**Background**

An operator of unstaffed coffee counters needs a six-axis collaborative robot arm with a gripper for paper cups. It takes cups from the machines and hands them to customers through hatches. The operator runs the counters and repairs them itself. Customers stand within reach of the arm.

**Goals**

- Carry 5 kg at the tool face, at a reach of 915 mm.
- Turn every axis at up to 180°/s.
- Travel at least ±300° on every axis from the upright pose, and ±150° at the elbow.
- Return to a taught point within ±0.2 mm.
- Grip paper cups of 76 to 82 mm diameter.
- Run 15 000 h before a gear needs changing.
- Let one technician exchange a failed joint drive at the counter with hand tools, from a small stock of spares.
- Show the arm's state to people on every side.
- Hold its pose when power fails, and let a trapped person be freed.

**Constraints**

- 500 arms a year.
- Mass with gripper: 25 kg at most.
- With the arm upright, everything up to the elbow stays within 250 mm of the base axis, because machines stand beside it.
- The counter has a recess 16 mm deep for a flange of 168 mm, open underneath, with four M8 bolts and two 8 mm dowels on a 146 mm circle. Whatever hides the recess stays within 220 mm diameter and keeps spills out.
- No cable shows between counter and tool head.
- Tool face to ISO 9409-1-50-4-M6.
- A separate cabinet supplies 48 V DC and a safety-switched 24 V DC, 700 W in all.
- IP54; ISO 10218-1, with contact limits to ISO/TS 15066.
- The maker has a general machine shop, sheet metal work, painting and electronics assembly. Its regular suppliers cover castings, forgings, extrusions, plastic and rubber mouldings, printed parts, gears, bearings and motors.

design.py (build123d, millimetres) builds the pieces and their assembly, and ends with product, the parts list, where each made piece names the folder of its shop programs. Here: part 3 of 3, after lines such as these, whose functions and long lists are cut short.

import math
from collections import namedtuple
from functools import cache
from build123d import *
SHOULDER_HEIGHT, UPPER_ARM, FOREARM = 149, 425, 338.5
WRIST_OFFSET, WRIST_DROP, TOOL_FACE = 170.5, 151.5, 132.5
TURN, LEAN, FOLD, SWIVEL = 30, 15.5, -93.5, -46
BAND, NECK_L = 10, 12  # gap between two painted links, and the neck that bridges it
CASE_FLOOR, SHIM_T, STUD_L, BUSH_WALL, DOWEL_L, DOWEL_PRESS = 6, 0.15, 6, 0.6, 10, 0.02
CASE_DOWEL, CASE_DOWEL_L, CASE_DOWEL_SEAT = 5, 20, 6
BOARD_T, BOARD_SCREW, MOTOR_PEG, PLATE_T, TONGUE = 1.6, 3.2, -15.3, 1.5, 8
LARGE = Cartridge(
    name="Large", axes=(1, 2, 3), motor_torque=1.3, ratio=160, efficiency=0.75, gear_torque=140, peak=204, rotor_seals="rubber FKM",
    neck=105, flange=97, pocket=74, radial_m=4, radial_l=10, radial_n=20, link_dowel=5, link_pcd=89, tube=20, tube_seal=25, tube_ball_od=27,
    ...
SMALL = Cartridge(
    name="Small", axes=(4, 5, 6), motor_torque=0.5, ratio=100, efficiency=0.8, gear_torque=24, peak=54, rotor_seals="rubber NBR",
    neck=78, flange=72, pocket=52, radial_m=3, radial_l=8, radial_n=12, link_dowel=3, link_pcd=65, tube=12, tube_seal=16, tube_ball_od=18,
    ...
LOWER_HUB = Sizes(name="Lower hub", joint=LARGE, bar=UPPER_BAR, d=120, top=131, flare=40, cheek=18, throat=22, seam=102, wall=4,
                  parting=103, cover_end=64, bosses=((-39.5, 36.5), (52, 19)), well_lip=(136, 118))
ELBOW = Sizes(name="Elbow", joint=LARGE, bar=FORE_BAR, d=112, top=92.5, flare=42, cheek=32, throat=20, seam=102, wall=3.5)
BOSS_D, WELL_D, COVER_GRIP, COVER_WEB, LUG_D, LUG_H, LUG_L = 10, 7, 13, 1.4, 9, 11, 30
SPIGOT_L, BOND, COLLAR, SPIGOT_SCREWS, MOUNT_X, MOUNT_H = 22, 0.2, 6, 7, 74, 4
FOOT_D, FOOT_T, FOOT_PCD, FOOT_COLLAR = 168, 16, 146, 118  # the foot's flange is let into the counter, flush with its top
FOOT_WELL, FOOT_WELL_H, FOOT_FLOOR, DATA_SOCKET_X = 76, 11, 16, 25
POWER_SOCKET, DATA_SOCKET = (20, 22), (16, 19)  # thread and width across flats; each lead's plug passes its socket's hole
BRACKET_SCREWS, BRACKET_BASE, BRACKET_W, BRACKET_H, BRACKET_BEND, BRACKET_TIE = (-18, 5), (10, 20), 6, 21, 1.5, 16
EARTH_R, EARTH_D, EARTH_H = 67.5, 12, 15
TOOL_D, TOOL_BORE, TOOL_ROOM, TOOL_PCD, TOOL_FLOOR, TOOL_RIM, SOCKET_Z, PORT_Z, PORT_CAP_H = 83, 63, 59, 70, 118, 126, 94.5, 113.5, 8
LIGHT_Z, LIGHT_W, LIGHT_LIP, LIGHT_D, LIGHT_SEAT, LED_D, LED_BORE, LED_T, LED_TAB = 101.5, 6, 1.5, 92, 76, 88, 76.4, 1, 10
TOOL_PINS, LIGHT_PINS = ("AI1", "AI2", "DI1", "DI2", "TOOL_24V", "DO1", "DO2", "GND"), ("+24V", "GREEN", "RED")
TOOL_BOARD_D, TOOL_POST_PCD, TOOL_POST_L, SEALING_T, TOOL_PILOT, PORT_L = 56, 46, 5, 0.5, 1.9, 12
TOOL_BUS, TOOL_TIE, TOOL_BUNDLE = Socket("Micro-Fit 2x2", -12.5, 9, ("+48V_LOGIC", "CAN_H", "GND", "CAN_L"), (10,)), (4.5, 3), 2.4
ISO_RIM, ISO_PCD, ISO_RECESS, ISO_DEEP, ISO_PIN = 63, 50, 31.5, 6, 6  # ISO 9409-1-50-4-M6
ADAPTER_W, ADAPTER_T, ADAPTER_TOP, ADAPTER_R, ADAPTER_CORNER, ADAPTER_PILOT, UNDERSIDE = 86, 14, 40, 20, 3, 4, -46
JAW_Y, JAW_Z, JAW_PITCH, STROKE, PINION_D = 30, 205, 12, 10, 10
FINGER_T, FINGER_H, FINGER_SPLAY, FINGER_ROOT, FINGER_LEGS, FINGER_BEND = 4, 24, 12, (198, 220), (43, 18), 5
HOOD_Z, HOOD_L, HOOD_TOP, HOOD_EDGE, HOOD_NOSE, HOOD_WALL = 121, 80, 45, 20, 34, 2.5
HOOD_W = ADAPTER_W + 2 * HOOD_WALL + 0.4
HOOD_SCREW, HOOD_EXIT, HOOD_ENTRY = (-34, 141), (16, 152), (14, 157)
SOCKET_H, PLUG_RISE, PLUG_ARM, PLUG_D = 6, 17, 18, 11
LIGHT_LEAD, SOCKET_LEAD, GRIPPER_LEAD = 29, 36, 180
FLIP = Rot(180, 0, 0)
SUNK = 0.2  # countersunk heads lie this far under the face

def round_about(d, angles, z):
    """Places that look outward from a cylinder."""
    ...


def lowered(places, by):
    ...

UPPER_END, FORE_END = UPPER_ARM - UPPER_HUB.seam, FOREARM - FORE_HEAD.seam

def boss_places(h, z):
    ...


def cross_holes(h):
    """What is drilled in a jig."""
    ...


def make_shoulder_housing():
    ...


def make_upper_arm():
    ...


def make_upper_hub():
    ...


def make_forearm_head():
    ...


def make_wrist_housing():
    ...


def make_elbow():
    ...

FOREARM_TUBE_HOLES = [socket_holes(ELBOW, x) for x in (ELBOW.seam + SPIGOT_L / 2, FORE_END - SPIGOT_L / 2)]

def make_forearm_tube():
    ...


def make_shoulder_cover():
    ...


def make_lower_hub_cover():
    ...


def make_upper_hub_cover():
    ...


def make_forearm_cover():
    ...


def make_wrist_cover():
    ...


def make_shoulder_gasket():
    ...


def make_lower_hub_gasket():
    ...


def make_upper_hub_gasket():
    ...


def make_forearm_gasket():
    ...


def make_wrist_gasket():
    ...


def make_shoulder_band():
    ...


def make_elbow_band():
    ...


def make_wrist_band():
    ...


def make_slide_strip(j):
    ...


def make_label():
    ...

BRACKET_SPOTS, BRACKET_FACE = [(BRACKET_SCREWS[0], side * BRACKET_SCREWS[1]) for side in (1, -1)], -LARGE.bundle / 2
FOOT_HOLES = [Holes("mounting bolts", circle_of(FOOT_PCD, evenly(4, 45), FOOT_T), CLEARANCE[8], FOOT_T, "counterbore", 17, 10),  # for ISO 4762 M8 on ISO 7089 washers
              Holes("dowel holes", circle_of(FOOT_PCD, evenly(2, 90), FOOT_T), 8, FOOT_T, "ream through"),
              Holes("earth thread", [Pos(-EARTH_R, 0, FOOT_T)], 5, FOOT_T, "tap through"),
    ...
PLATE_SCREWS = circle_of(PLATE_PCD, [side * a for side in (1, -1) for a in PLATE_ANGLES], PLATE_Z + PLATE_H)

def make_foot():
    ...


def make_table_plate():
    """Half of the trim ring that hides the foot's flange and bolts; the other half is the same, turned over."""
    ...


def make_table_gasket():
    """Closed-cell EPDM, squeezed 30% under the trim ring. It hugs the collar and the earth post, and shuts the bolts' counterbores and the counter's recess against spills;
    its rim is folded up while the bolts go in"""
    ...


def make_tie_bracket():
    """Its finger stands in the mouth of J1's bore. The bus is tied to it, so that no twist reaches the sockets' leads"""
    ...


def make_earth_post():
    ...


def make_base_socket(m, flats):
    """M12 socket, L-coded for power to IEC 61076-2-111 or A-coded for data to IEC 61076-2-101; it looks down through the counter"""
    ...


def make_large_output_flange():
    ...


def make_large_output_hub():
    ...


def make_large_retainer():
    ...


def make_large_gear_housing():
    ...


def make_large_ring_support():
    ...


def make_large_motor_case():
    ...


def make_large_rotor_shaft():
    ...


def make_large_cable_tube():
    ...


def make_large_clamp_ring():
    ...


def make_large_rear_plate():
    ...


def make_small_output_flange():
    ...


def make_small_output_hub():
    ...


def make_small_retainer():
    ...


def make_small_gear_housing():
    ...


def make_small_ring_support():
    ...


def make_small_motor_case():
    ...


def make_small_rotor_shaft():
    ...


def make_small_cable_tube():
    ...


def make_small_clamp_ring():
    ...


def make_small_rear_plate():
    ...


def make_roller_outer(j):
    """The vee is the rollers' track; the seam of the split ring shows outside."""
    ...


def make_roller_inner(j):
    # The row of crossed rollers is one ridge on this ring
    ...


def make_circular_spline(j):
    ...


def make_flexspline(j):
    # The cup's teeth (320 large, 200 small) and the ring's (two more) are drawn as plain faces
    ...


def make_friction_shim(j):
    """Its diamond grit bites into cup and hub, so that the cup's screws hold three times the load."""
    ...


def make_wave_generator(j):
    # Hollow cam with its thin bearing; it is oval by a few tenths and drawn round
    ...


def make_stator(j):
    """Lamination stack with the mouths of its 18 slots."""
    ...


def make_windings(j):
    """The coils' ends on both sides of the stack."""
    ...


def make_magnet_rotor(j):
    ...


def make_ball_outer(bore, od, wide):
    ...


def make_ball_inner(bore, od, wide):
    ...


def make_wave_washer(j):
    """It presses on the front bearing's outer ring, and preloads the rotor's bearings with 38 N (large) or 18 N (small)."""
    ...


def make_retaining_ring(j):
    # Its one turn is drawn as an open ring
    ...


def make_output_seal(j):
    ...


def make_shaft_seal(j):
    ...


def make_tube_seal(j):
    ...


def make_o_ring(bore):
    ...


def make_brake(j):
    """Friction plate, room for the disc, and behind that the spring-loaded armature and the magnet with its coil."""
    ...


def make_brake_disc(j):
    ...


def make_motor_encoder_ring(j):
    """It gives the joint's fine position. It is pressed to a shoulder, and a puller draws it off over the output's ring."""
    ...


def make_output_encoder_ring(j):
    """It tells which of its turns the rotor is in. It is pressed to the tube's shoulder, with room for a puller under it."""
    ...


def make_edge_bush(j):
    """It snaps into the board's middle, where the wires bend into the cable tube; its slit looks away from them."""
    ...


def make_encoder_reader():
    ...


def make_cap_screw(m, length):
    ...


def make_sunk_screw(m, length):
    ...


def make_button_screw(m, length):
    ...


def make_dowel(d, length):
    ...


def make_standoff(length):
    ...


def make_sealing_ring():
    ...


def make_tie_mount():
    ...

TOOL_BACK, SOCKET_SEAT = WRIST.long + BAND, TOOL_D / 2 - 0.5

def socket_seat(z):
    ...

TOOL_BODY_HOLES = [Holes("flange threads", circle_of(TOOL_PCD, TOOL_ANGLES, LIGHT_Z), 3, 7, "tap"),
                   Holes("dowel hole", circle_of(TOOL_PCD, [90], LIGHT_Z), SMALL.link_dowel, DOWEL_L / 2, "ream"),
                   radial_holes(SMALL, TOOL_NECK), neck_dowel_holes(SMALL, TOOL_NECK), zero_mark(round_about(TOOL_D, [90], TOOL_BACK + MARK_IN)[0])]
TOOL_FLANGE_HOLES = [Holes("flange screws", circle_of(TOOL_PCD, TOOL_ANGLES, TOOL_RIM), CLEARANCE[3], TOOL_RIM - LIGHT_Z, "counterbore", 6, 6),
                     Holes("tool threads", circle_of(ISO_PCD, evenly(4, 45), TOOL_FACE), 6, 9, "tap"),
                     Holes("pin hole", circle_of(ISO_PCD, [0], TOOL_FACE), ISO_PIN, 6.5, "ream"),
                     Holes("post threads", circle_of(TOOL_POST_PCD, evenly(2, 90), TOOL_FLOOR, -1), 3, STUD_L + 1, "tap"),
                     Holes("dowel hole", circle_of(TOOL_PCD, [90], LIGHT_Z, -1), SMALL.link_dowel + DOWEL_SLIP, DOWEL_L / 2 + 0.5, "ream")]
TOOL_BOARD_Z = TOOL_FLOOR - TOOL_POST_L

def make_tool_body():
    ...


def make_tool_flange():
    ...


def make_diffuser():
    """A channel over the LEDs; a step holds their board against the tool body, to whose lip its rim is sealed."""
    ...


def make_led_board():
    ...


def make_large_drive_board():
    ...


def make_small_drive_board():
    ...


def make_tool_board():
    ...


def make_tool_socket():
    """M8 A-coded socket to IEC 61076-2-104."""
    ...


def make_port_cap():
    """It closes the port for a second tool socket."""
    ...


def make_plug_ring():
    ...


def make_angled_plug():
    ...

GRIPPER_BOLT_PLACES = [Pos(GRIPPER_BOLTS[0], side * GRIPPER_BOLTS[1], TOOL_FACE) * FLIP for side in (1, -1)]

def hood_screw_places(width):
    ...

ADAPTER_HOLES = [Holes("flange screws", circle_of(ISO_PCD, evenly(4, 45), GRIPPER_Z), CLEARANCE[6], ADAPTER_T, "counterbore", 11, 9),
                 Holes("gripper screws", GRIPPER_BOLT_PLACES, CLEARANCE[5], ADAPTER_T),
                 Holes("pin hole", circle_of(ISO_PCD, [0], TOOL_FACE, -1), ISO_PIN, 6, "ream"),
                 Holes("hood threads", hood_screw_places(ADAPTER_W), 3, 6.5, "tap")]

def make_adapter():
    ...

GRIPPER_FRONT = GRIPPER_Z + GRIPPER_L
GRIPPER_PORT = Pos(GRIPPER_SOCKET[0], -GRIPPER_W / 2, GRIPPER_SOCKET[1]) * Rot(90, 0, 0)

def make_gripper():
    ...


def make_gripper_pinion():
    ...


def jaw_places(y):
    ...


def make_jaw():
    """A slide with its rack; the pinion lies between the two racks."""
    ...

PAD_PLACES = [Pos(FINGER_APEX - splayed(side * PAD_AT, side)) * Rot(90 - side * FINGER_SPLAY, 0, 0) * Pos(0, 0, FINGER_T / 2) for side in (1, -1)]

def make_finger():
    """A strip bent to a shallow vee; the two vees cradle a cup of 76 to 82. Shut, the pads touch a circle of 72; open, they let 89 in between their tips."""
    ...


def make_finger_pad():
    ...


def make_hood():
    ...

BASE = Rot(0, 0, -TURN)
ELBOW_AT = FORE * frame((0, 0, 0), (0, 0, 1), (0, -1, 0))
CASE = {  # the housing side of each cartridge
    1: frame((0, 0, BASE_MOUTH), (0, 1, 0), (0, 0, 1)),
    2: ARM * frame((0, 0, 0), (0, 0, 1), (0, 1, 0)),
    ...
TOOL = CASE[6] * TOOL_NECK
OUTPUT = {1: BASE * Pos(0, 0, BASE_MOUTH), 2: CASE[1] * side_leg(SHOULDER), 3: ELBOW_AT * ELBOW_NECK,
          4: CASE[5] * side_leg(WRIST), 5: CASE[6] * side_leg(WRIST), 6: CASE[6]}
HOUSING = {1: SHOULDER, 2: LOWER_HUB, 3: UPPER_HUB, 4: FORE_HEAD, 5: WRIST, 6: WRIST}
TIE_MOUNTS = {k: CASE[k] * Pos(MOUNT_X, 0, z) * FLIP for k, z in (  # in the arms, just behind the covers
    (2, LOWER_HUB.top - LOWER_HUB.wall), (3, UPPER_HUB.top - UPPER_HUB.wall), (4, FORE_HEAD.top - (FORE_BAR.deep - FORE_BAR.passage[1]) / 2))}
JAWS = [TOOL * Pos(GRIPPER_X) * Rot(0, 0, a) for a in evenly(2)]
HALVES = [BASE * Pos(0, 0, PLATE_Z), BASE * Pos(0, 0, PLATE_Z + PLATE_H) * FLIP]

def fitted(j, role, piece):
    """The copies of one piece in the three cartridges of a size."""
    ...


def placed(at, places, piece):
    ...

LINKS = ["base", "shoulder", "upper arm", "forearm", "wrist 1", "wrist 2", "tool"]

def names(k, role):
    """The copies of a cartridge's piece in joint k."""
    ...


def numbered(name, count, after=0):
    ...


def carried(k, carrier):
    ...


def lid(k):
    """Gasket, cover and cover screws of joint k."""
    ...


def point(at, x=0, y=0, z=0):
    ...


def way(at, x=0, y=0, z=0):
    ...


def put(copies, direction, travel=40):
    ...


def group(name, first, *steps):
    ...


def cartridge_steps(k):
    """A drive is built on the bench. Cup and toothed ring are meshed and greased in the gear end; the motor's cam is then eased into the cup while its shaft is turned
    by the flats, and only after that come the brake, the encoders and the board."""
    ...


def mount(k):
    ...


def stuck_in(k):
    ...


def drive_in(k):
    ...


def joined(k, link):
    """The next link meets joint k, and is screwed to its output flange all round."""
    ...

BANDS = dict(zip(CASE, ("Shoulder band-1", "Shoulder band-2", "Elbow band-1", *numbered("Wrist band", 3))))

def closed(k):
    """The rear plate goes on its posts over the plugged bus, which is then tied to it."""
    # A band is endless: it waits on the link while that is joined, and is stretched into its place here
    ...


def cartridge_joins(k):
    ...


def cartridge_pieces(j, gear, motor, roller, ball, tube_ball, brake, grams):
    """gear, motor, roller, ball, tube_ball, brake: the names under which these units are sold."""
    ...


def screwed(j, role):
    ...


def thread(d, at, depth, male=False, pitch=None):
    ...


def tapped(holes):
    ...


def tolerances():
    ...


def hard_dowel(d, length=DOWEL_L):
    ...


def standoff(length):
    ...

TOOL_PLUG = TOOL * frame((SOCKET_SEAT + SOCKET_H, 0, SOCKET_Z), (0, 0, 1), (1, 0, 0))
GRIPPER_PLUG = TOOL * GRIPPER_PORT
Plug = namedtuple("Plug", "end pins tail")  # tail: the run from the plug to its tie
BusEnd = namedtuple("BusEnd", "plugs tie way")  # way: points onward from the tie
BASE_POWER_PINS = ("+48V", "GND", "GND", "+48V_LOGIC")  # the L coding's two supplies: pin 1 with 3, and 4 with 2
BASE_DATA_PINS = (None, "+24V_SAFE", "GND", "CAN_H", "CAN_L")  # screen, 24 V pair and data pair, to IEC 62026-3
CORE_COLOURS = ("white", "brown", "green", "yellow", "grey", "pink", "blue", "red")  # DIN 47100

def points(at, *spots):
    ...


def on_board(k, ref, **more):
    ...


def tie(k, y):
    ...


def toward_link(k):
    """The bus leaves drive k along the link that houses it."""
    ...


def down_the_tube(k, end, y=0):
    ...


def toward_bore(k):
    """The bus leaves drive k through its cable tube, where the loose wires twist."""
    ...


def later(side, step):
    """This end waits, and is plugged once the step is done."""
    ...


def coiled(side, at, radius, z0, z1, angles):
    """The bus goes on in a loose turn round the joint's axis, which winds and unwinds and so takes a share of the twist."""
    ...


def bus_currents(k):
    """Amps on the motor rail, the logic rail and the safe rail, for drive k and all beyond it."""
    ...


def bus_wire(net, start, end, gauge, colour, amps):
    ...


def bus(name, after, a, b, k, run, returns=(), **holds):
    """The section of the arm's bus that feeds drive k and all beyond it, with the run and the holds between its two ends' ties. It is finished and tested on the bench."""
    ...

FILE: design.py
def base_lead(role, socket, x, pins, tail, beside, returns):
    """It comes moulded into its socket, and is tied to the foot's bracket. From J1's cable tube it rises into the shoulder's dome, and comes down to the board in a loose turn.
    A full turn twists it 1240 degrees a metre, half of what its fine-stranded wires bear."""
    plug = Plug({"on": socket, "by": "mould", "at": point(BASE, x, 0, FOOT_FLOOR), "out": [0, 0, 1], "row": way(BASE, y=1)}, pins, tail)
    foot = BusEnd({role: plug}, {"tie": "Tie bracket-1", "at": point(BASE, 0, beside, FOOT_FLOOR + BRACKET_TIE), "along": [0, 0, 1]}, [])
    turn = points(CASE[1] * Pos(0, beside), (14, 1, 119), (0, 6, 126), (-20, 6, 129), (-36, 3, 141), (-36, 0, 157), (-20, -2, 165), (-4, -3, 157), (0, -3, 142), (0, -3, 125))
    drive = BusEnd({role: toward_bore(1).plugs[role]}, tie(1, beside), turn + down_the_tube(1, BAND, beside))
    return short_bus(f"Base {role} lead", "Bracket screw-1", foot, later(drive, "@shoulder"), 1, 290, returns)


def base_leads():
    """The motors' return, pin 3, has three wires like their feed. Pin 2 has two: it takes up to half of all the current where the cabinet's supplies share their minus."""
    motors, logic, safe = bus_currents(1)
    shares = [("a power.3", motors / 3)] * 3 + [("a power.2", (motors + logic + safe) / 4)] * 2
    returns = [bus_wire("GND", pin, f"b power.{n}", LARGE.bus_wire, "black", amps) for n, (pin, amps) in enumerate(shares, LARGE.sockets["power"].pins.index("GND") + 1)]
    return [base_lead("power", "Base socket-1", 0, BASE_POWER_PINS, [BRACKET_TIE], 0, returns),
            base_lead("control", "Base data socket-1", DATA_SOCKET_X, BASE_DATA_PINS, [36, point(BASE, DATA_SOCKET_X / 2, 3, FOOT_FLOOR + 5)], 3.6,
                      [bus_wire("GND", "a control.3", "b control.3", "AWG24", "black", safe)])]


def short_bus(name, after, a, b, k, length, returns=()):
    return bus(name, after, a, b, k, ["tie a", length, *a.way, *b.way[::-1], "tie b"], returns)


def long_bus(name, after, a, b, k, *route):
    """Braided, and drawn through a link from cover to cover. route: its lengths, points and mounts in turn."""
    holds = {f"mount {n}": {"tie": mount(n), "at": point(at, z=MOUNT_H + LARGE.bundle / 2), "along": way(at, x=1)} for n, at in TIE_MOUNTS.items() if f"mount {n}" in route}
    return bus(name, after, a, b, k, {"via": ["tie a", route[0], *a.way, *route[1:], *b.way[::-1], "tie b"], "cover": "braid"}, **holds)


def drive_leads(k):
    """The motor's and the brake's own leads come round the board's edge."""
    j, at, after = HOUSING[k].joint, CASE[k], names(k, "mounting screw")[0]
    rim, hole = j.board / 2, -j.coil_r - 1
    return [{"name": f"J{k} motor leads", "after": after,
             "ends": {"motor": {"on": names(k, "windings")[0], "by": "lead", "at": point(at, hole, 0, j.stack_end + j.coil), "out": way(at, z=1)}, "board": on_board(k, "J3", fitted_in_place=True)},
             "runs": [["motor", j.motor_lead, *points(at, (hole, 0, j.back + 2), (-rim - 4, 0, j.board_z - 2)), "board"]],
             "wires": [[phase, f"motor.{n}", f"board.{n}", f"{j.phase_wire} PTFE {colour}", j.phase_amps] for n, (phase, colour) in enumerate(zip("UVW", ("red", "white", "black")), 1)]},
            {"name": f"J{k} brake leads", "after": after,
             "ends": {"brake": {"on": names(k, "brake")[0], "by": "lead", "at": point(at, 0, j.brake / 2, j.brake_end - 3), "out": way(at, y=1), "row": way(at, x=1)}, "board": on_board(k, "J4")},
             "runs": [["brake", j.brake_lead, point(at, 0, j.brake_y + 9.5, j.board_z - 1), "board"]],
             "wires": [[net, f"brake.{n}", f"board.{n}", "AWG28 silicone blue", j.brake_amps] for n, net in enumerate(("BRAKE_FEED", "BRAKE"), 1)]}]


def tool_leads():
    return [{"name": "Light leads", "after": "LED board-1", "ends": {"board": {"board": "Tool board-1", "ref": "J3"}, "light": {"board": "LED board-1", "ref": "J1"}},
             "runs": [["board", LIGHT_LEAD, point(TOOL, -10, 3, 106), "light"]],
             "wires": [[net, f"board.{n}", f"light.{n}", f"AWG28 silicone {colour}", 0.05] for n, (net, colour) in enumerate(zip(LIGHT_PINS, ("brown", "green", "red")), 1)]},
            {"name": "Tool socket leads", "after": "Tool socket-1",
             "ends": {"socket": {"on": "Tool socket-1", "by": "lead", "at": point(TOOL, SOCKET_SEAT - PORT_L, 0, SOCKET_Z), "out": way(TOOL, x=-1)},
                      "board": {"board": "Tool board-1", "ref": "J2", "fitted_in_place": True}},
             "runs": [["socket", SOCKET_LEAD, *points(TOOL, (22, -3, 96), (15, -4, 104)), "board"]],
             "wires": [[net, f"socket.{n}", f"board.{n}", f"AWG28 silicone {colour}", 0.9 if net in ("TOOL_24V", "GND") else 0.1] for n, (net, colour) in enumerate(zip(TOOL_PINS, CORE_COLOURS), 1)]},
            {"name": "Gripper lead",
             "ends": {"arm": {"on": "Tool socket-1", "drawn": "Tool plug-1", "by": "M8 8", "at": point(TOOL_PLUG, PLUG_ARM, 0, PLUG_RISE), "out": way(TOOL_PLUG, x=1), "fitted_in_place": True},
                      "gripper": {"on": "Gripper-1", "drawn": "Gripper plug-1", "by": "M8 4", "at": point(GRIPPER_PLUG, PLUG_ARM, 0, PLUG_RISE), "out": way(GRIPPER_PLUG, x=1)}},
             "runs": [["arm", GRIPPER_LEAD, *points(TOOL, (59, 7, 138), (HOOD_TOP - 1, *HOOD_ENTRY), (29, 9, 171), (23, -12, 169), (HOOD_EXIT[0], 1 - HOOD_W / 2, HOOD_EXIT[1]), (1, -56, 156)), "gripper"]],
             "cables": [{"kind": "4x0.25 robot cable", "d": 4.4, "from": "arm", "to": "gripper",
                         "cores": [[net, str(TOOL_PINS.index(net) + 1), str(n), colour, amps]
                                   for n, (net, colour, amps) in enumerate((("TOOL_24V", "brown", 0.9), ("DO1", "white", 0.01), ("GND", "blue", 0.9), ("DI1", "black", 0.01)), 1)]}]}]


def harnesses():
    board_tie = {"tie": "Tool board-1", "at": point(TOOL, TOOL_TIE[0], -TOOL_BUS.y, TOOL_BOARD_Z - BOARD_T - TOOL_BUNDLE / 2), "along": way(TOOL, x=1)}
    outlet = BusEnd({"control": Plug({"board": "Tool board-1", "ref": "J1"}, TOOL_BUS.pins, TOOL_BUS.tails)}, board_tie, [])
    built, mounted = ({k: names(k, role)[-1] for k in CASE} for role in ("board screw", "mounting screw"))
    return [*base_leads(),
            short_bus("Shoulder bus", "@upper arm", toward_link(1), coiled(toward_bore(2), OUTPUT[2], 23, -20, -34, range(270, -91, -60)), 2, 360),
            long_bus("Upper arm bus", mounted[3], toward_link(2), toward_link(3), 3, 51, "mount 2", UPPER_ARM - 2 * MOUNT_X + 2, "mount 3", 51),
            long_bus("Forearm bus", "@forearm", toward_bore(3), toward_link(4), 4,
                     462, *points(ELBOW_AT, (8, 0, 30), (50, 0, 66), (ELBOW.seam, 0, 66), (FORE_END, 0, 72)), "mount 4", 57),
            *(short_bus(f"Wrist {k - 3} bus", built[k], coiled(toward_bore(k), OUTPUT[k], 16, -16, -24, turn), later(toward_link(k + 1), f"@{LINKS[k]}"), k + 1, length)
              for k, turn, length in ((4, (180, 270, 0, 90), 245), (5, (180, 90, 0, -90), 236))),
            short_bus("Tool bus", "Tool board screw-1", later(coiled(toward_bore(6), TOOL, 16, 92, 106, (200, 120, 40, -15)), "@tool"), outlet, 7, 218),
            *(harness for k in CASE for harness in drive_leads(k)), *tool_leads()]


if __name__ == "__main__":
    wrist_housing, wrist_cover, wrist_gasket = make_wrist_housing(), make_wrist_cover(), make_wrist_gasket()
    shoulder_band, wrist_band, table_plate = make_shoulder_band(), make_wrist_band(), make_table_plate()
    jaw, finger, finger_pad = make_jaw(), make_finger(), make_finger_pad()
    tool_socket, tool_port = (TOOL * round_about(2 * SOCKET_SEAT, [0], z)[0] for z in (SOCKET_Z, PORT_Z))
    flange_seats, tool_posts = lowered(TOOL_FLANGE_HOLES[0].places, TOOL_FLANGE_HOLES[0].sunk), TOOL_FLANGE_HOLES[3].places
    table_screws = [BASE * p for p in PLATE_SCREWS]
    spigot_screws = [CASE[2] * p for p in cross_holes(LOWER_HUB)[0].places] + [ELBOW_AT * p for h in FOREARM_TUBE_HOLES for p in h.places]

    assembly = Compound(children=[
        BASE * make_foot(),  # Foot-1
        *[half * table_plate for half in HALVES],  # Table plate
        *[at * make_button_screw(4, 12) for at in table_screws],  # Table screw
        BASE * Pos(0, 0, FOOT_T) * make_table_gasket(),  # Table gasket-1
        BASE * Pos(0, 0, FOOT_FLOOR) * make_tie_bracket(),  # Tie bracket-1
        *[BASE * Pos(x, y, FOOT_FLOOR + PLATE_T) * make_button_screw(3, 6) for x, y in BRACKET_SPOTS],  # Bracket screw
        BASE * Pos(-EARTH_R, 0, FOOT_T) * make_earth_post(),  # Earth post-1
        BASE * Pos(0, 0, FOOT_WELL_H) * make_base_socket(*POWER_SOCKET),  # Base socket-1
        BASE * Pos(DATA_SOCKET_X, 0, FOOT_WELL_H) * make_base_socket(*DATA_SOCKET),  # Base data socket-1
        CASE[1] * make_shoulder_housing(),  # Shoulder housing-1
        CASE[1] * make_label(),  # Rating label-1
        CASE[2] * make_upper_arm(),  # Upper arm-1
        CASE[3] * make_upper_hub(),  # Upper hub-1
        ELBOW_AT * make_elbow(),  # Elbow-1
        ELBOW_AT * make_forearm_tube(),  # Forearm tube-1
        CASE[4] * make_forearm_head(),  # Forearm head-1
        *[CASE[k] * wrist_housing for k in (5, 6)],  # Wrist housing
        *[p * make_sunk_screw(4, 10) for p in lowered(spigot_screws, SUNK)],  # Spigot screw
        *[at * make_tie_mount() for at in TIE_MOUNTS.values()],  # Tie mount
        CASE[1] * make_shoulder_cover(),  # Shoulder cover-1
        CASE[2] * make_lower_hub_cover(),  # Lower hub cover-1
        CASE[3] * make_upper_hub_cover(),  # Upper hub cover-1
        CASE[4] * make_forearm_cover(),  # Forearm cover-1
        *[CASE[k] * wrist_cover for k in (5, 6)],  # Wrist cover
        CASE[1] * make_shoulder_gasket(),  # Shoulder gasket-1
        CASE[2] * make_lower_hub_gasket(),  # Lower hub gasket-1
        CASE[3] * make_upper_hub_gasket(),  # Upper hub gasket-1
        CASE[4] * make_forearm_gasket(),  # Forearm gasket-1
        *[CASE[k] * wrist_gasket for k in (5, 6)],  # Wrist gasket
        *[CASE[k] * p * make_cap_screw(3, 20) for k, h in HOUSING.items() for p in boss_places(h, h.parting + COVER_GRIP)],  # Cover screw
        *[OUTPUT[k] * shoulder_band for k in (1, 2)],  # Shoulder band
        OUTPUT[3] * make_elbow_band(),  # Elbow band-1
        *[OUTPUT[k] * wrist_band for k in SMALL.axes],  # Wrist band
        *fitted(LARGE, "output flange", make_large_output_flange()),  # Large output flange
        *fitted(LARGE, "output hub", make_large_output_hub()),  # Large output hub
        *fitted(LARGE, "retainer", make_large_retainer()),  # Large retainer
        *fitted(LARGE, "gear housing", make_large_gear_housing()),  # Large gear housing
        *fitted(LARGE, "ring support", make_large_ring_support()),  # Large ring support
        *fitted(LARGE, "motor case", make_large_motor_case()),  # Large motor case
        *fitted(LARGE, "rotor shaft", make_large_rotor_shaft()),  # Large rotor shaft
        *fitted(LARGE, "cable tube", make_large_cable_tube()),  # Large cable tube
        *fitted(LARGE, "clamp ring", make_large_clamp_ring()),  # Large clamp ring
        *fitted(LARGE, "rear plate", make_large_rear_plate()),  # Large rear plate
        *fitted(LARGE, "drive board", make_large_drive_board()),  # Large drive board
        *fitted(LARGE, "roller outer ring", make_roller_outer(LARGE)),  # Large roller outer ring
        *fitted(LARGE, "roller inner ring", make_roller_inner(LARGE)),  # Large roller inner ring
        *fitted(LARGE, "circular spline", make_circular_spline(LARGE)),  # Large circular spline
        *fitted(LARGE, "flexspline", make_flexspline(LARGE)),  # Large flexspline
        *fitted(LARGE, "wave generator", make_wave_generator(LARGE)),  # Large wave generator
        *fitted(LARGE, "stator", make_stator(LARGE)),  # Large stator
        *fitted(LARGE, "windings", make_windings(LARGE)),  # Large windings
        *fitted(LARGE, "magnet rotor", make_magnet_rotor(LARGE)),  # Large magnet rotor
        *fitted(LARGE, "bearing outer ring", make_ball_outer(*LARGE.ball)),  # Large bearing outer ring
        *fitted(LARGE, "bearing inner ring", make_ball_inner(*LARGE.ball)),  # Large bearing inner ring
        *fitted(LARGE, "tube bearing outer ring", make_ball_outer(*LARGE.tube_ball)),  # Large tube bearing outer ring
        *fitted(LARGE, "tube bearing inner ring", make_ball_inner(*LARGE.tube_ball)),  # Large tube bearing inner ring
        *fitted(LARGE, "retaining ring", make_retaining_ring(LARGE)),  # Large retaining ring
        *fitted(LARGE, "wave washer", make_wave_washer(LARGE)),  # Large wave washer
        *fitted(LARGE, "output seal", make_output_seal(LARGE)),  # Large output seal
        *fitted(LARGE, "shaft seal", make_shaft_seal(LARGE)),  # Large shaft seal
        *fitted(LARGE, "tube seal", make_tube_seal(LARGE)),  # Large tube seal
        *fitted(LARGE, "O-ring", make_o_ring(LARGE.ring)),  # Large O-ring
        *fitted(LARGE, "retainer O-ring", make_o_ring(LARGE.roller_od)),  # Large retainer O-ring
        *fitted(LARGE, "brake", make_brake(LARGE)),  # Large brake
        *fitted(LARGE, "brake disc", make_brake_disc(LARGE)),  # Large brake disc
        *fitted(LARGE, "motor encoder ring", make_motor_encoder_ring(LARGE)),  # Large motor encoder ring
        *fitted(LARGE, "output encoder ring", make_output_encoder_ring(LARGE)),  # Large output encoder ring
        *fitted(LARGE, "slide strip", make_slide_strip(LARGE)),  # Large slide strip
        *fitted(LARGE, "encoder reader", make_encoder_reader()),  # Large encoder reader
        *fitted(LARGE, "friction shim", make_friction_shim(LARGE)),  # Large friction shim
        *fitted(LARGE, "edge bush", make_edge_bush(LARGE)),  # Large edge bush
        *fitted(LARGE, "board post", make_standoff(LARGE.post_l)),  # Large board post
        *fitted(LARGE, "plate post", make_standoff(LARGE.plate_rise)),  # Large plate post
        *fitted(LARGE, "board screw", make_button_screw(3, 6)),  # Large board screw
        *fitted(LARGE, "hub dowel", make_dowel(LARGE.dowel, DOWEL_L)),  # Large hub dowel
        *fitted(LARGE, "link dowel", make_dowel(LARGE.link_dowel, DOWEL_L)),  # Large link dowel
        *fitted(LARGE, "case dowel", make_dowel(CASE_DOWEL, CASE_DOWEL_L)),  # Large case dowel
        *fitted(LARGE, "joining screw", make_sunk_screw(LARGE.radial_m, LARGE.radial_l)),  # Large joining screw
        *screwed(LARGE, "retainer screw"),  # Large retainer screw
        *screwed(LARGE, "ring screw"),  # Large ring screw
        *screwed(LARGE, "case screw"),  # Large case screw
        *screwed(LARGE, "brake screw"),  # Large brake screw
        *screwed(LARGE, "mounting screw"),  # Large mounting screw
        *screwed(LARGE, "cam screw"),  # Large cam screw
        *screwed(LARGE, "cup screw"),  # Large cup screw
        *fitted(SMALL, "output flange", make_small_output_flange()),  # Small output flange
        *fitted(SMALL, "output hub", make_small_output_hub()),  # Small output hub
        *fitted(SMALL, "retainer", make_small_retainer()),  # Small retainer
        *fitted(SMALL, "gear housing", make_small_gear_housing()),  # Small gear housing
        *fitted(SMALL, "ring support", make_small_ring_support()),  # Small ring support
        *fitted(SMALL, "motor case", make_small_motor_case()),  # Small motor case
        *fitted(SMALL, "rotor shaft", make_small_rotor_shaft()),  # Small rotor shaft
        *fitted(SMALL, "cable tube", make_small_cable_tube()),  # Small cable tube
        *fitted(SMALL, "clamp ring", make_small_clamp_ring()),  # Small clamp ring
        *fitted(SMALL, "rear plate", make_small_rear_plate()),  # Small rear plate
        *fitted(SMALL, "drive board", make_small_drive_board()),  # Small drive board
        *fitted(SMALL, "roller outer ring", make_roller_outer(SMALL)),  # Small roller outer ring
        *fitted(SMALL, "roller inner ring", make_roller_inner(SMALL)),  # Small roller inner ring
        *fitted(SMALL, "circular spline", make_circular_spline(SMALL)),  # Small circular spline
        *fitted(SMALL, "flexspline", make_flexspline(SMALL)),  # Small flexspline
        *fitted(SMALL, "wave generator", make_wave_generator(SMALL)),  # Small wave generator
        *fitted(SMALL, "stator", make_stator(SMALL)),  # Small stator
        *fitted(SMALL, "windings", make_windings(SMALL)),  # Small windings
        *fitted(SMALL, "magnet rotor", make_magnet_rotor(SMALL)),  # Small magnet rotor
        *fitted(SMALL, "bearing outer ring", make_ball_outer(*SMALL.ball)),  # Small bearing outer ring
        *fitted(SMALL, "bearing inner ring", make_ball_inner(*SMALL.ball)),  # Small bearing inner ring
        *fitted(SMALL, "tube bearing outer ring", make_ball_outer(*SMALL.tube_ball)),  # Small tube bearing outer ring
        *fitted(SMALL, "tube bearing inner ring", make_ball_inner(*SMALL.tube_ball)),  # Small tube bearing inner ring
        *fitted(SMALL, "retaining ring", make_retaining_ring(SMALL)),  # Small retaining ring
        *fitted(SMALL, "wave washer", make_wave_washer(SMALL)),  # Small wave washer
        *fitted(SMALL, "output seal", make_output_seal(SMALL)),  # Small output seal
        *fitted(SMALL, "shaft seal", make_shaft_seal(SMALL)),  # Small shaft seal
        *fitted(SMALL, "tube seal", make_tube_seal(SMALL)),  # Small tube seal
        *fitted(SMALL, "O-ring", make_o_ring(SMALL.ring)),  # Small O-ring
        *fitted(SMALL, "retainer O-ring", make_o_ring(SMALL.roller_od)),  # Small retainer O-ring
        *fitted(SMALL, "brake", make_brake(SMALL)),  # Small brake
        *fitted(SMALL, "brake disc", make_brake_disc(SMALL)),  # Small brake disc
        *fitted(SMALL, "motor encoder ring", make_motor_encoder_ring(SMALL)),  # Small motor encoder ring
        *fitted(SMALL, "output encoder ring", make_output_encoder_ring(SMALL)),  # Small output encoder ring
        *fitted(SMALL, "slide strip", make_slide_strip(SMALL)),  # Small slide strip
        *fitted(SMALL, "encoder reader", make_encoder_reader()),  # Small encoder reader
        *fitted(SMALL, "friction shim", make_friction_shim(SMALL)),  # Small friction shim
        *fitted(SMALL, "edge bush", make_edge_bush(SMALL)),  # Small edge bush
        *fitted(SMALL, "board post", make_standoff(SMALL.post_l)),  # Small board post
        *fitted(SMALL, "plate post", make_standoff(SMALL.plate_rise)),  # Small plate post
        *fitted(SMALL, "board screw", make_button_screw(3, 6)),  # Small board screw
        *fitted(SMALL, "hub dowel", make_dowel(SMALL.dowel, DOWEL_L)),  # Small hub dowel
        *fitted(SMALL, "link dowel", make_dowel(SMALL.link_dowel, DOWEL_L)),  # Small link dowel
        *fitted(SMALL, "joining screw", make_sunk_screw(SMALL.radial_m, SMALL.radial_l)),  # Small joining screw
        *screwed(SMALL, "retainer screw"),  # Small retainer screw
        *screwed(SMALL, "ring screw"),  # Small ring screw
        *screwed(SMALL, "case screw"),  # Small case screw
        *screwed(SMALL, "brake screw"),  # Small brake screw
        *screwed(SMALL, "mounting screw"),  # Small mounting screw
        *screwed(SMALL, "cam screw"),  # Small cam screw
        *screwed(SMALL, "cup screw"),  # Small cup screw
        TOOL * make_tool_body(),  # Tool body-1
        TOOL * make_tool_flange(),  # Tool flange-1
        TOOL * lowered(TOOL_BODY_HOLES[1].places, DOWEL_L / 2)[0] * make_dowel(SMALL.link_dowel, DOWEL_L),  # Tool dowel-1
        tool_port * make_port_cap(),  # Tool port cap-1
        *placed(TOOL, flange_seats, make_sealing_ring()),  # Sealing ring
        *placed(TOOL, lowered(flange_seats, -SEALING_T), make_cap_screw(3, 25)),  # Flange screw
        TOOL * make_diffuser(),  # Diffuser-1
        TOOL * Pos(0, 0, LIGHT_Z) * make_led_board(),  # LED board-1
        TOOL * Pos(0, 0, TOOL_BOARD_Z) * FLIP * make_tool_board(),  # Tool board-1
        *placed(TOOL, tool_posts, make_standoff(TOOL_POST_L)),  # Tool board post
        *placed(TOOL, lowered(tool_posts, -TOOL_POST_L - BOARD_T), make_button_screw(3, 5)),  # Tool board screw
        tool_socket * make_tool_socket(),  # Tool socket-1
        TOOL_PLUG * make_angled_plug(),  # Tool plug-1
        TOOL_PLUG * make_plug_ring(),  # Tool plug ring-1
        GRIPPER_PLUG * make_angled_plug(),  # Gripper plug-1
        GRIPPER_PLUG * make_plug_ring(),  # Gripper plug ring-1
        TOOL * make_adapter(),  # Adapter-1
        TOOL * Pos(ISO_PCD / 2, 0, TOOL_FACE - 6) * make_dowel(ISO_PIN, 12),  # Adapter pin-1
        *placed(TOOL, lowered(ADAPTER_HOLES[0].places, ADAPTER_HOLES[0].sunk), make_cap_screw(6, 12)),  # Adapter screw
        TOOL * make_gripper(),  # Gripper-1
        *placed(TOOL, GRIPPER_BOLT_PLACES, make_cap_screw(5, 20)),  # Gripper screw
        JAWS[0] * make_gripper_pinion(),  # Gripper pinion-1
        *[at * jaw for at in JAWS],  # Jaw
        *[at * finger for at in JAWS],  # Finger

        *[at * p * finger_pad for at in JAWS for p in PAD_PLACES],  # Finger pad
        *[at * p * make_button_screw(4, 10) for at in JAWS for p in jaw_places(JAW_Y + FINGER_T)],  # Finger screw
        TOOL * make_hood(),  # Hood-1
        *placed(TOOL, hood_screw_places(HOOD_W), make_button_screw(3, 8)),  # Hood screw
    ])

    GREY, ORANGE, BLACK = "#363632", "#ee6418", "#18181b anodised"
    GRIPPER = "servo gripper, parallel, with motor, holding brake, pinion and rack set, 24 V 0.9 A, 10 mm and 70 N a jaw"

    def made(name, material, finish, holes=()):
        return {name: {"folder": name.lower().replace(" ", "_"), "material": material, "finish": finish, **({"threads": tapped(holes)} if holes else {})}}

    def plug(name, colour, pins):
        unit = f"circular cable plug M8 A, {pins} pins, angled, 30 V, 1.5 A, {colour}"
        return {name: {"bought": unit, "material": "pa66", "finish": {"green": "#58c487 plastic"}.get(colour, "black plastic"), "grams": 3.3},
                f"{name} ring": {"bought": unit, "material": "brass, nickel plated", "finish": "nickel", "grams": 2.7, "threads": [thread(8, Pos(), 4, True)]}}

    def hand(n):
        return [f"Jaw-{n + 1}", f"Finger-{n + 1}", *numbered("Finger pad", 2, 2 * n), *numbered("Finger screw", 2, 2 * n)]

    outward, inward = way(TOOL, z=1), way(TOOL, z=-1)
    ZERO = {1: TURN, 2: LEAN, 3: FOLD, 4: 180 + LEAN + FOLD, 5: SWIVEL, 6: 0}

    product = {
        "name": "Six-axis collaborative robot arm, 5 kg, with cup gripper",
        "yearly": 500,
        "pieces": {
            **made("Foot", "aluminium 6061-T6", BLACK, FOOT_HOLES), **made("Table plate", "aluminium 5052-H32", BLACK),
            **made("Table gasket", "foam", "black rubber"), **made("Tie bracket", "aluminium 5052-H32", "aluminium"),
            # All castings of A356 are ordered heat-treated, to T6
            **made("Shoulder housing", "aluminium A356", f"{GREY} paint"), **made("Upper arm", "aluminium A356", f"{GREY} paint"),
            **made("Upper hub", "aluminium A356", f"{GREY} paint"), **made("Elbow", "aluminium A356", f"{ORANGE} paint"),
            **made("Forearm tube", "aluminium A356", f"{ORANGE} paint"), **made("Forearm head", "aluminium A356", f"{ORANGE} paint"),
            **made("Wrist housing", "aluminium A356", f"{ORANGE} paint"),
            **{name: entry for k, h in HOUSING.items() for name, entry in (made(f"{h.name} cover", "PC-ABS", f"{GREY if k < 4 else ORANGE} paint") | made(f"{h.name} gasket", "rubber EPDM", "black rubber")).items()},
            **made("Shoulder band", "rubber NBR", "black rubber"), **made("Elbow band", "rubber NBR", "black rubber"), **made("Wrist band", "rubber NBR", "black rubber"),
            **cartridge_pieces(LARGE, "strain wave reducer, high-torque cup set 25 with hollow cam, 160 to 1, 140 N m mean, 229 N m peak",
                               "frameless torque motor 85 x 20, bore 51, 1.3 N m continuous at 3500 rpm, 48 V 12 A, 3.3 N m peak, 5200 rpm unloaded",
                               "crossed roller bearing 50 x 80 x 13, split outer ring, 20.9 kN", "thin section ball bearing 6707, 35 x 44 x 5", "sealed thin section ball bearing 6704, 20 x 27 x 4",
                               "slim spring-applied brake 1.25 N m, 24 V 10 W, bore 33, 60 x 13",
                               {"circular spline": 210, "flexspline": 84, "wave generator": 126, "stator": 252, "windings": 169, "magnet rotor": 141, "roller outer ring": 157, "roller inner ring": 113,
                                "bearing outer ring": 8, "bearing inner ring": 7, "tube bearing outer ring": 3, "tube bearing inner ring": 2.7,
                                "brake": 160, "brake disc": 14, "motor encoder ring": 23, "output encoder ring": 7,
                                "output seal": 8, "shaft seal": 3, "tube seal": 1, "wave washer": 0.76, "retaining ring": 1.3, "slide strip": 7, "friction shim": 1, "edge bush": 0.2}),
            **cartridge_pieces(SMALL, "strain wave reducer, cup component set 17 with hollow cam, 100 to 1, 24 N m", "frameless torque motor 60 x 10, bore 33, 0.5 N m",
                               "crossed roller bearing 30 x 55 x 10, split outer ring, 8.36 kN", "thin section ball bearing 6705, 25 x 32 x 4", "sealed thin section ball bearing 6701, 12 x 18 x 4",
                               "slim spring-applied brake 0.4 N m, 24 V 6 W, bore 23, 46 x 12",
                               {"circular spline": 75, "flexspline": 30, "wave generator": 45, "stator": 68, "windings": 70, "magnet rotor": 46, "roller outer ring": 71, "roller inner ring": 49,
                                "bearing outer ring": 4, "bearing inner ring": 3, "tube bearing outer ring": 1.7, "tube bearing inner ring": 1.4,
                                "brake": 92, "brake disc": 7, "motor encoder ring": 13, "output encoder ring": 4,
                                "output seal": 5, "shaft seal": 2, "tube seal": 0.5, "wave washer": 0.25, "retaining ring": 0.95, "slide strip": 5, "friction shim": 0.5, "edge bush": 0.1}),
            **made("Tool body", "aluminium 6061-T6", "anodised aluminium", TOOL_BODY_HOLES + socket_seat(SOCKET_Z)),
            **made("Tool flange", "aluminium 6061-T6", "#85827e anodised", TOOL_FLANGE_HOLES + socket_seat(PORT_Z)),
            **made("Diffuser", "PC", "#35e06a plastic"), **made("LED board", "FR4", "white"), **made("Tool board", "FR4", "green"),
            **made("Adapter", "aluminium 6061-T6", BLACK), **made("Finger", "aluminium 5052-H32", BLACK),
            **made("Finger pad", "silicone", "black rubber"), **made("Hood", "PA12", f"{ORANGE} paint"),
            "Table screw": {"bought": "ISO7380 M4x12", "finish": "stainless steel"}, "Bracket screw": {"bought": "ISO7380 M3x6"},
            "Earth post": {"bought": "earth terminal post M5", "material": "brass, black nickel plated", "finish": "blackened steel", "grams": 12, "threads": [thread(5, Pos(), 6, True)]},
            **{name: {"bought": f"M12 {kind}", "material": "brass, nickel plated", "finish": "nickel", "grams": grams, "threads": [thread(m, FLIP, FOOT_FLOOR - FOOT_WELL_H, True)]}
               for name, (m, _), grams, kind in (("Base socket", POWER_SOCKET, 24, "L-coded panel socket with moulded-in leads, 4 pins and earthed shell, 63 V, 16 A"),
                                                 ("Base data socket", DATA_SOCKET, 18, "A-coded panel socket for CAN with moulded-in leads, 5 pins and screened shell, 60 V, 4 A"))},
            "Tool dowel": hard_dowel(SMALL.link_dowel), "Large case dowel": hard_dowel(CASE_DOWEL, CASE_DOWEL_L),
            "Tool port cap": {"bought": "blanking plug M8 x 1 with a high head and a sealing collar", "material": "brass, nickel plated", "finish": "nickel", "grams": 6, "threads": [thread(8, Pos(), STUD_L, True)]},
            "Rating label": {"bought": "self-adhesive polyester label 65 x 80", "material": "PET", "finish": "#c9c9cd plastic", "grams": 1.5},
            "Tie mount": {"bought": "self-adhesive cable tie mount 12 x 12", "material": "pa66", "finish": "white plastic", "grams": 0.25},
            "Spigot screw": {"bought": "ISO10642 M4x10"}, "Cover screw": {"bought": "ISO4762 M3x20", "finish": "stainless steel"}, "Flange screw": {"bought": "ISO4762 M3x25"},
            "Sealing ring": {"bought": "flat sealing ring 3.2 x 5.6 x 0.5, soft aluminium, for M3", "material": "aluminium", "finish": "aluminium", "grams": 0.02},
            "Tool board post": standoff(TOOL_POST_L), "Tool board screw": {"bought": "ISO7380 M3x5"},
            "Tool socket": {"bought": "M8 A panel socket with leads, 8 pins, 30 V, 1.5 A", "material": "brass, nickel plated", "finish": "nickel", "grams": 6,
                            "threads": [thread(8, Pos(), 10, True), thread(8, Pos(0, 0, SOCKET_H), SOCKET_H - 1)]},
            **plug("Tool plug", "green", 8), **plug("Gripper plug", "black", 4),
            "Adapter pin": {"bought": "ISO2338 6x12"}, "Adapter screw": {"bought": "ISO4762 M6x12"}, "Gripper screw": {"bought": "ISO4762 M5x20"},
            "Gripper": {"bought": GRIPPER, "material": "aluminium", "finish": "black anodised aluminium", "grams": 510,
                        "threads": [*(thread(5, p, 9) for p in lowered(GRIPPER_BOLT_PLACES, ADAPTER_T)), thread(8, GRIPPER_PORT, 5)]},
            "Gripper pinion": {"bought": GRIPPER, "material": "alloy steel", "finish": "ground steel", "grams": 5},
            "Jaw": {"bought": GRIPPER, "material": "alloy steel", "finish": "ground steel", "grams": 40, "threads": [thread(4, p, 9) for p in jaw_places(JAW_Y)]},
            "Finger screw": {"bought": "ISO7380 M4x10"}, "Hood screw": {"bought": "ISO7380 M3x8"}},
        "tolerances": tolerances(),
        "bodies": {
            "base": ["Foot-1", *carried(1, "output"), BANDS[1]],
            "shoulder": ["Shoulder housing-1", "Rating label-1", *lid(1), *carried(1, "case"), *carried(2, "output"), BANDS[2]],
            "upper arm": ["Upper arm-1", "Upper hub-1", mount(2), mount(3), *numbered("Spigot screw", 2), *lid(2), *lid(3), *carried(2, "case"), *carried(3, "case")],
            "forearm": ["Elbow-1", mount(4), "Forearm tube-1", "Forearm head-1", *numbered("Spigot screw", 4, 2), *lid(4), *carried(3, "output"), *carried(4, "case"), BANDS[3]],
            "wrist 1": ["Wrist housing-1", *lid(5), *carried(4, "output"), *carried(5, "case"), BANDS[4]],
            "wrist 2": ["Wrist housing-2", *lid(6), *carried(5, "output"), *carried(6, "case"), BANDS[5]],
            "tool": ["Tool body-1", "Tool flange-1", "Tool dowel-1", "Tool port cap-1", "Diffuser-1", "LED board-1", "Tool board-1", "Tool socket-1", "Tool plug-1", "Tool plug ring-1", "Gripper plug-1",
                     "Gripper plug ring-1", "Adapter-1", "Adapter pin-1", "Gripper-1", "Hood-1", *numbered("Flange screw", 8), *numbered("Sealing ring", 8), *numbered("Tool board post", 2),
                     *numbered("Tool board screw", 2), *numbered("Adapter screw", 4), *numbered("Gripper screw", 2), *numbered("Hood screw", 2), *carried(6, "output"), BANDS[6]],
            **{f"rotor {k}": carried(k, "rotor") for k in CASE},
            "pinion": ["Gripper pinion-1"], "left jaw": hand(0), "right jaw": hand(1)},
        # Glue is epoxy on the links' spigots, retaining compound in the drives, cyanoacrylate on the gaskets, silicone on the diffuser and the pads; label and tie mounts bring their own.
        "joins": [*(join for k in CASE for join in cartridge_joins(k)),
                  ["Upper hub-1", "Upper arm-1", "glue"], ["Elbow-1", "Forearm tube-1", "glue"], ["Forearm head-1", "Forearm tube-1", "glue"],
                  ["Rating label-1", "Shoulder housing-1", "glue"], ["Adapter pin-1", "Adapter-1", "press"],
                  [mount(2), "Upper arm-1", "glue"], [mount(3), "Upper hub-1", "glue"], [mount(4), "Forearm head-1", "glue"],
                  ["Diffuser-1", "Tool body-1", "glue"], ["Diffuser-1", "Tool flange-1", "glue"],
                  *([f"Finger pad-{n + 1}", f"Finger-{n // 2 + 1}", "glue"] for n in range(4))],
        "joints": [*({"name": f"J{k}", "type": "hinge", "on": LINKS[k - 1], "moves": LINKS[k], "at": point(at), "axis": way(at, z=1),
                      "range": [side * (165 if k == 3 else 360) - ZERO[k] for side in (-1, 1)]} for k, at in CASE.items()),
                   *({"name": f"J{k} rotor", "type": "hinge", "on": LINKS[k if k < 3 else k - 1], "moves": f"rotor {k}", "at": point(at, z=HOUSING[k].joint.stack_z), "axis": way(at, z=1)} for k, at in CASE.items()),
                   {"name": "pinion", "type": "hinge", "on": "tool", "moves": "pinion", "at": point(JAWS[0], z=GRIPPER_FRONT - 11), "axis": outward},
                   *({"name": name, "type": "slide", "on": "tool", "moves": body, "at": point(at, 0, JAW_Y, GRIPPER_FRONT), "axis": way(at, y=1), "range": [0, STROKE]}
                     for name, body, at in zip(("grip", "second jaw"), ("left jaw", "right jaw"), JAWS))],
        # The cup turns against the cam. At J1 and J2 the case is the side that moves, so there the rotor turns with the joint.
        "couples": [*({"follows": f"J{k} rotor", "drive": f"J{k}", "ratio": h.joint.ratio if k < 3 else -h.joint.ratio, "between": names(k, "wave generator") + names(k, "flexspline"), "unit": True}
                      for k, h in HOUSING.items()),
                    {"follows": "pinion", "drive": "grip", "ratio": math.degrees(2 / PINION_D), "between": ["Gripper pinion-1", "Jaw-1"], "unit": True},
                    {"follows": "second jaw", "drive": "pinion", "ratio": math.radians(PINION_D / 2), "between": ["Jaw-2", "Gripper pinion-1"], "unit": True}],
        "drives": [*({"joint": f"J{k}", "by": names(k, "stator") + names(k, "magnet rotor"), "rated": h.joint.rated, "peak": h.joint.peak, "speed": 180, "brake": True} for k, h in HOUSING.items()),
                   {"joint": "grip", "by": ["Gripper-1", "Gripper pinion-1"], "rated": 140, "peak": 140, "speed": 40, "brake": True}],
        "tools": [{"on": "Tool flange-1", "at": point(TOOL, z=TOOL_FACE), "payload_kg": 5}],
        # Motor rail +48V, 12.5 A (600 W, which the controller shares among the axes and never exceeds, even in peaks): from the control cabinet to the base socket, then from drive board to drive board.
        # The cabinet fuses it at 15 A for three AWG20 a pole; J3's board fuses it again at 4 A, as +48V_WRIST, for the wrist's AWG22.
        # Logic rail +48V_LOGIC, 1 A, live through every stop: the same way and on to the tool board, fused at 2.5 A for AWG26. Each drive board takes its share through a 0.5 A fuse,
        # and makes 24 V and from that 3.3 V, 0.3 A for processor, encoders and CAN. The tool board does the same for itself and the light ring; a second converter, 24 V 3.5 A, feeds the tool through a resettable 1.1 A fuse.
        # Safe rail +24V_SAFE, 2.1 A: from the cabinet's safety relay by the data socket, fused at 2.5 A for AWG26. Behind 0.75 A on each drive board it feeds the brake, and 12 V, 15 mA for the gates.
        # Each motor: the six FETs of its drive board, socket J3, motor leads (12 A large, 4 A small). Each brake: socket J4, brake leads, and two switches in series, which are read back;
        # the processor works one, and a watchdog the other, which opens if the processor's pulses or the safe rail fail.
        # Rotor and output encoders: read heads under the drive board, by SPI. Light ring: tool board J3. Gripper: tool board J2, tool socket, gripper lead.
        # The stop buttons are on the cabinet and its pendant (category 1): the motors ramp the arm down, and 0.5 s after the press, stopped or not, two contactors open the motor rail and the safe rail.
        # The gates go dead and the springs apply the brakes; positions are still read, and the ring turns red. A motor that generates can feed neither gates nor brakes.
        # The cabinet's braking resistor stays on the arm's side of the contactors. To free someone, the arm is supported and a hold-to-run key on the pendant closes the safe rail alone, so that one brake can be opened.
        # Should a processor have failed, that joint's cover comes off, and the service button on its board opens the brake from the logic rail for as long as it is held.
        "harnesses": harnesses(),
        # All screws are locked: by a nylon patch in covers, hood and boards, elsewhere by thread locker.
        "order": [
            *(step for k in CASE for step in cartridge_steps(k)),
            group("shoulder", "Shoulder housing-1", put("Rating label-1", way(CASE[1], x=-1)), *drive_in(1)),
            group("upper arm", "Upper arm-1", put("Upper hub-1", way(CASE[2], x=1)), put(numbered("Spigot screw", 2), way(CASE[2], z=1)), stuck_in(2), stuck_in(3), *drive_in(2), *drive_in(3)),
            group("forearm", "Elbow-1", put("Forearm tube-1", way(ELBOW_AT, x=1)), put("Forearm head-1", way(ELBOW_AT, x=1)), put(numbered("Spigot screw", 4, 2), way(ELBOW_AT, z=-1)), stuck_in(4), *drive_in(4)),
            group("wrist 1", "Wrist housing-1", *drive_in(5)),
            group("wrist 2", "Wrist housing-2", *drive_in(6)),
            group("tool body", "Tool body-1", put("Tool dowel-1", outward)),
            group("tool", "Tool flange-1", *(put(x, inward) for x in (numbered("Tool board post", 2), "Tool board-1", numbered("Tool board screw", 2), "Diffuser-1", "LED board-1", "@tool body")),
                  put(numbered("Sealing ring", 8), outward), put(numbered("Flange screw", 8), outward), put(["Tool socket-1", "Tool port cap-1"], way(TOOL, x=1))),
            group("adapter", "Adapter-1", put("Adapter pin-1", inward)),
            *(group(f"finger {n + 1}", f"Finger-{n + 1}", *(put(pad, way(at * p, z=1), 10) for pad, p in zip(numbered("Finger pad", 2, 2 * n), PAD_PLACES))) for n, at in enumerate(JAWS)),
            {"put": ["Foot-1"]}, put("Base socket-1", [0, 0, -1]), put("Base data socket-1", [0, 0, -1]),
            *(put(x, [0, 0, 1]) for x in ("Table gasket-1", "Tie bracket-1", numbered("Bracket screw", 2))),
            *(step for k in CASE for step in joined(k, LINKS[k])),
            *(step for k in CASE for step in closed(k)),
            {"put": ["Earth post-1"], "path": [[0, 0, 10], way(BASE, x=-120)]}, *(put(f"Table plate-{n + 1}", way(half, y=1), 110) for n, half in enumerate(HALVES)),
            *({"put": [name], "path": [[0, 0, 20], way(at, x=250)]} for name, at in zip(numbered("Table screw", 6), table_screws)),
            put("@adapter", outward), put(numbered("Adapter screw", 4), outward), put(["Gripper-1", "Gripper pinion-1", "Jaw-1", "Jaw-2"], outward), put(numbered("Gripper screw", 2), inward, 21),
            *(put(x, way(at, y=1)) for n, at in enumerate(JAWS) for x in (f"@finger {n + 1}", numbered("Finger screw", 2, 2 * n))),
            put("Hood-1", way(TOOL, x=1), 100), *(put(f"Hood screw-{n + 1}", way(TOOL * p, z=1)) for n, p in enumerate(hood_screw_places(HOOD_W))),
            put(["Tool plug-1", "Tool plug ring-1"], way(TOOL_PLUG, z=1), 20), put(["Gripper plug-1", "Gripper plug ring-1"], way(GRIPPER_PLUG, z=1), 20)],
        "show": [{"light": True, "move": {"grip": STROKE}, "seconds": 0.4},
                 {"move": {"J1": -15, "J2": -28, "J3": 2, "J4": -26, "J5": 15}, "seconds": 1},
                 {"move": {"grip": 0}, "seconds": 0.4},
                 {"move": {"J1": 40, "J2": 8, "J3": -8, "J4": 0, "J5": 46}, "seconds": 1.2},
                 {"move": {"J1": 125, "J2": -38, "J3": 14, "J4": -24, "J5": 70}, "seconds": 1.4},
                 {"move": {"J6": 100}, "seconds": 0.9},
                 {"move": {"J1": 0, "J2": 0, "J3": 0, "J4": 0, "J5": 0, "J6": 0}, "seconds": 1.5}],
        "stands": False,
        # The four M8 bolts and two dowels in the foot's flange come with the counter and are not drawn
        "mounted": ["Foot-1", *numbered("Table plate", 2), *numbered("Table screw", 6)],
        "spec": {"grams": 22100, "volts": 48, "watts": 700, "ip": 54,
                 "mates": [["Tool flange-1", f"PCD {ISO_PCD}"], ["Foot-1", f"PCD {FOOT_PCD}"]], "loads": [{"on": "Tool flange-1", "newtons": 49, "at": point(TOOL, z=TOOL_FACE)}]},
    }
